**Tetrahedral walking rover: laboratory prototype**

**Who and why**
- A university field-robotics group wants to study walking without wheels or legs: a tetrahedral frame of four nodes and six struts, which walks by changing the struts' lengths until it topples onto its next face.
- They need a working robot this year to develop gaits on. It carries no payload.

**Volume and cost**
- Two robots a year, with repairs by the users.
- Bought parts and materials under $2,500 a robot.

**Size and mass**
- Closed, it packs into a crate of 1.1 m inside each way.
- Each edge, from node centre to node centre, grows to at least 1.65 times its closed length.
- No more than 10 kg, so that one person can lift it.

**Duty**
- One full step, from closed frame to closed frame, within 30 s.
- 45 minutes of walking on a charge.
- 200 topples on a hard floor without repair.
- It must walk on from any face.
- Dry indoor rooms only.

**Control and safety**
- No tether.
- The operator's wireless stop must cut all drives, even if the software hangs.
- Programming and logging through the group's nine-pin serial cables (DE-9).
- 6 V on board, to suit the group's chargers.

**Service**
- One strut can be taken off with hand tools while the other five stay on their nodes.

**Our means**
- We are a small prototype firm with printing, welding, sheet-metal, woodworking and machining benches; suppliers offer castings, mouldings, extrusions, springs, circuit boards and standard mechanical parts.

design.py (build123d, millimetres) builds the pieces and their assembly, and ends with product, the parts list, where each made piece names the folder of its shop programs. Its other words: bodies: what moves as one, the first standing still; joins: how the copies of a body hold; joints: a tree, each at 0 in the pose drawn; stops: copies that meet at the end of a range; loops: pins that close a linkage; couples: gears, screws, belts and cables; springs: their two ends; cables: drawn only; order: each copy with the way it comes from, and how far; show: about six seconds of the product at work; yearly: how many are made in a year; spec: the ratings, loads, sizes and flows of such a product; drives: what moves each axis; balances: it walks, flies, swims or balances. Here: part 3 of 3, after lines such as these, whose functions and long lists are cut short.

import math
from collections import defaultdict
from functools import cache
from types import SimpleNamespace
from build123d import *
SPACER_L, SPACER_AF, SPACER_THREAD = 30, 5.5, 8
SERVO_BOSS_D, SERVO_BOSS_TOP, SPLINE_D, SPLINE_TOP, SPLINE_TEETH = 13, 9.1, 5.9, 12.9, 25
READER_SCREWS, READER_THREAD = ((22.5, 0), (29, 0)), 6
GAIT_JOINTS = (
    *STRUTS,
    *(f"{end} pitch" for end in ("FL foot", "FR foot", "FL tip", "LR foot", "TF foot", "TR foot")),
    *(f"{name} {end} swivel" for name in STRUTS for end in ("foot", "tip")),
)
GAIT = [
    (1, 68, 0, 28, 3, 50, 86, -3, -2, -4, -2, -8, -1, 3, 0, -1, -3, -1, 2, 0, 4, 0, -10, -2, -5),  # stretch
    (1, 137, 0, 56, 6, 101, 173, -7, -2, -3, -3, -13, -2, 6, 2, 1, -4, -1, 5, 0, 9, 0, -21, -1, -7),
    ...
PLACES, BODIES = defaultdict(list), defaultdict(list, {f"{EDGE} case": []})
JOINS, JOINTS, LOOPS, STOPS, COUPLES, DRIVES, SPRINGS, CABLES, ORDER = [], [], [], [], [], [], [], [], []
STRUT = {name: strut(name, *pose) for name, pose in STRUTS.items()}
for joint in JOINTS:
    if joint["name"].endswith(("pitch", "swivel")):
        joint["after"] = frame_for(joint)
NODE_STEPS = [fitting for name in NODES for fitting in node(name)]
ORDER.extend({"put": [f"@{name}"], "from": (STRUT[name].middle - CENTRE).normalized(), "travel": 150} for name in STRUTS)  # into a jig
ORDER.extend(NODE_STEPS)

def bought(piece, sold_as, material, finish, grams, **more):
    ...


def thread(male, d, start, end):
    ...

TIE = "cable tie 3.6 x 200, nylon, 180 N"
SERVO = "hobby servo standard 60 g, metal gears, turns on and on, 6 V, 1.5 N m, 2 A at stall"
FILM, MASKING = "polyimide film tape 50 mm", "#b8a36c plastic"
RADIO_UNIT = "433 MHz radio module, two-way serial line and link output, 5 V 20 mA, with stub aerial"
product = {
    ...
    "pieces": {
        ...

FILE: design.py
        **bought("Friction washer", "neoprene rubber washer 7/8 x 3/8 x 1/16 inch, 60 Shore A", "rubber", "black rubber", 0.7),
        **bought("Battery", "NiMH battery pack 5 x AA, 6 V, 2 Ah, shrink-sleeved, with leads", "NiMH cells", "white plastic", 140),
        **bought("Battery tie", TIE, "pa66", "natural white nylon", 1, flexible=True),
        **bought("Lead tie", TIE, "pa66", "natural white nylon", 0.3, flexible=True),
        **bought("Board spacer", "hexagon standoff M3 x 30, female-female, 5.5 across flats, aluminium", "aluminium", "aluminium", 1.9,
                 threads=[thread(False, 3, [0, 0, 0], [0, 0, SPACER_THREAD]), thread(False, 3, [0, 0, SPACER_L], [0, 0, SPACER_L - SPACER_THREAD])]),
        **bought("Header 2 way", "keyed pin header KK 396, 2 way, 7 A", "PA66", "black plastic", 0.7),
        **bought("Header 3 way", "keyed pin header KK 254, 3 way, 3 A", "PA66", "black plastic", 0.45),
        **bought("Header 4 way", "keyed pin header KK 254, 4 way, 3 A", "PA66", "black plastic", 0.6),
        **bought("Plug 2 way", "keyed crimp plug KK 396, 2 way, 7 A", "PA66", "black plastic", 1),
        **bought("Plug 3 way", "keyed crimp plug KK 254, 3 way, 3 A", "PA66", "black plastic", 0.6),
        **bought("Plug 4 way", "keyed crimp plug KK 254, 4 way, 3 A", "PA66", "black plastic", 0.8),
        **bought("Serial socket", "right-angle D-sub socket DE-9 with board locks", "PBT", "black plastic", 8),
        **bought("Charging plug", "keyed battery plug, 2 way, 3 A", "PA66", "black plastic", 0.7),
        **bought("Servo case", SERVO, "pa6, glass-filled", "black plastic", 58.8),
        **bought("Servo output", SERVO, "brass", "brass", 1.2, threads=[thread(False, 3, [0, 0, SPLINE_TOP], [0, 0, SPLINE_TOP - 6.5])]),
        **bought("Servo horn", "round horn 24 mm for a 25-tooth spline", "pa6, glass-filled", "black plastic", 1.5),
        **bought("Code wheel", "optical code wheel 58 mm, 100 lines", "PET", "clear", 3.5),
        **bought("Encoder reader", "optical encoder reader, two channels, 5 V 20 mA, two M3 brass inserts", "PC", "black plastic", 3,
                 threads=[thread(False, 3, [x, y, 0], [x, y, READER_THREAD]) for x, y in READER_SCREWS]),
        **bought("Radio receiver", RADIO_UNIT, "FR4 in heat-shrink sleeve", MASKING, 12),
        **bought("Aerial", RADIO_UNIT, "TPE", "black plastic", 3),
        **bought("Bearing outer ring", "double-row ball bearing 30/8-2RS, 8 x 22 x 11", "bearing steel", "steel", 14),
        **bought("Bearing inner ring", "double-row ball bearing 30/8-2RS, 8 x 22 x 11", "bearing steel", "steel", 6),
        **bought("Bore circlip", "bore circlip DIN 472 22 x 1, groove 23 x 1.1", "spring steel", "blackened spring steel", 1, flexible=True),
        **bought("Shaft circlip", "shaft circlip DIN 471 8 x 0.8, groove 7.6 x 0.9", "spring steel", "blackened spring steel", 0.24, flexible=True),
        **bought("Sheave pin", "hardened dowel pin 2.5 m6 x 10, steel, ISO 8734", "hardened steel", "steel", 0.39),
        **bought("Stop pin", "hardened dowel pin 4 m6 x 20, steel, ISO 8734", "hardened steel", "steel", 1.97),
        "Foot dowel": {"bought": "ISO2338 1.5x4"},
        "Dowel": {"bought": "ISO2338 3x20"},
        "Screw M3x6": {"bought": "ISO7380 M3x6"},  # every screw that goes into metal is set with thread-locking compound
        "Screw M3x8": {"bought": "ISO7380 M3x8"},
        "Screw M4x6": {"bought": "ISO7380 M4x6"},
        "Countersunk screw M3x10": {"bought": "ISO10642 M3x10"},
        "Horn screw": {"bought": "TAPPING 2.2x9.5"},
        "Lock nut M6": {"bought": "ISO7040 M6"},
    },
    "bodies": dict(BODIES),
    "joins": JOINS,
    "joints": JOINTS,
    "loops": LOOPS,
    "stops": STOPS,
    "couples": COUPLES,
    "drives": DRIVES,
    "springs": SPRINGS,
    # Nodes F, L and T are alike, and no wire runs from one to another.
    # 6 V, 4.3 A at most: battery pack -> its two cores -> J1 -> 4 A resettable fuse -> toggle switch -> regulator, and drive transistor Q1.
    #   Each servo (2 A at stall, its driver inside it): from Q1 by a three-core lead on J2 or J5, with pulses from the microcontroller's timer.
    #   Stop: Q1 conducts only while the radio's link line and the microcontroller's run line are both high. The stop button on the operator's
    #   transmitter drops the link, which cuts all six servos with no program in the way; the watchdog drops the run line of a hung controller.
    #   The winches have no brake. At every other halt they hold their counts under power; after a cut, a leaning frame may settle.
    #   Charging: two cores from J9, between fuse and switch, to a loose plug; 0.2 A at most, as the pack has no thermistor.
    # 5 V, 0.1 A: regulator on the board -> microcontroller, serial driver and lamp.
    #   Each encoder reader (20 mA): four-core lead to J3 or J4, counted by interrupt. Its zero is the closed stop: after switch-on all six
    #   struts creep shut together on a third of the drive until their counts stand. From then on the counts keep them off both stops.
    #   Radio (20 mA): four-core lead to J6. A node whose drum stalls, or that falls silent, makes the others halt.
    "cables": CABLES,
    "order": ORDER,  # both lines are threaded as the tubes go in, and are not listed
    "balances": True,
    "show": [{"move": dict(zip(GAIT_JOINTS, values)), "seconds": seconds, "steady": True} for seconds, *values in GAIT],
    "spec": {"grams": 8000, "volts": 6},
}
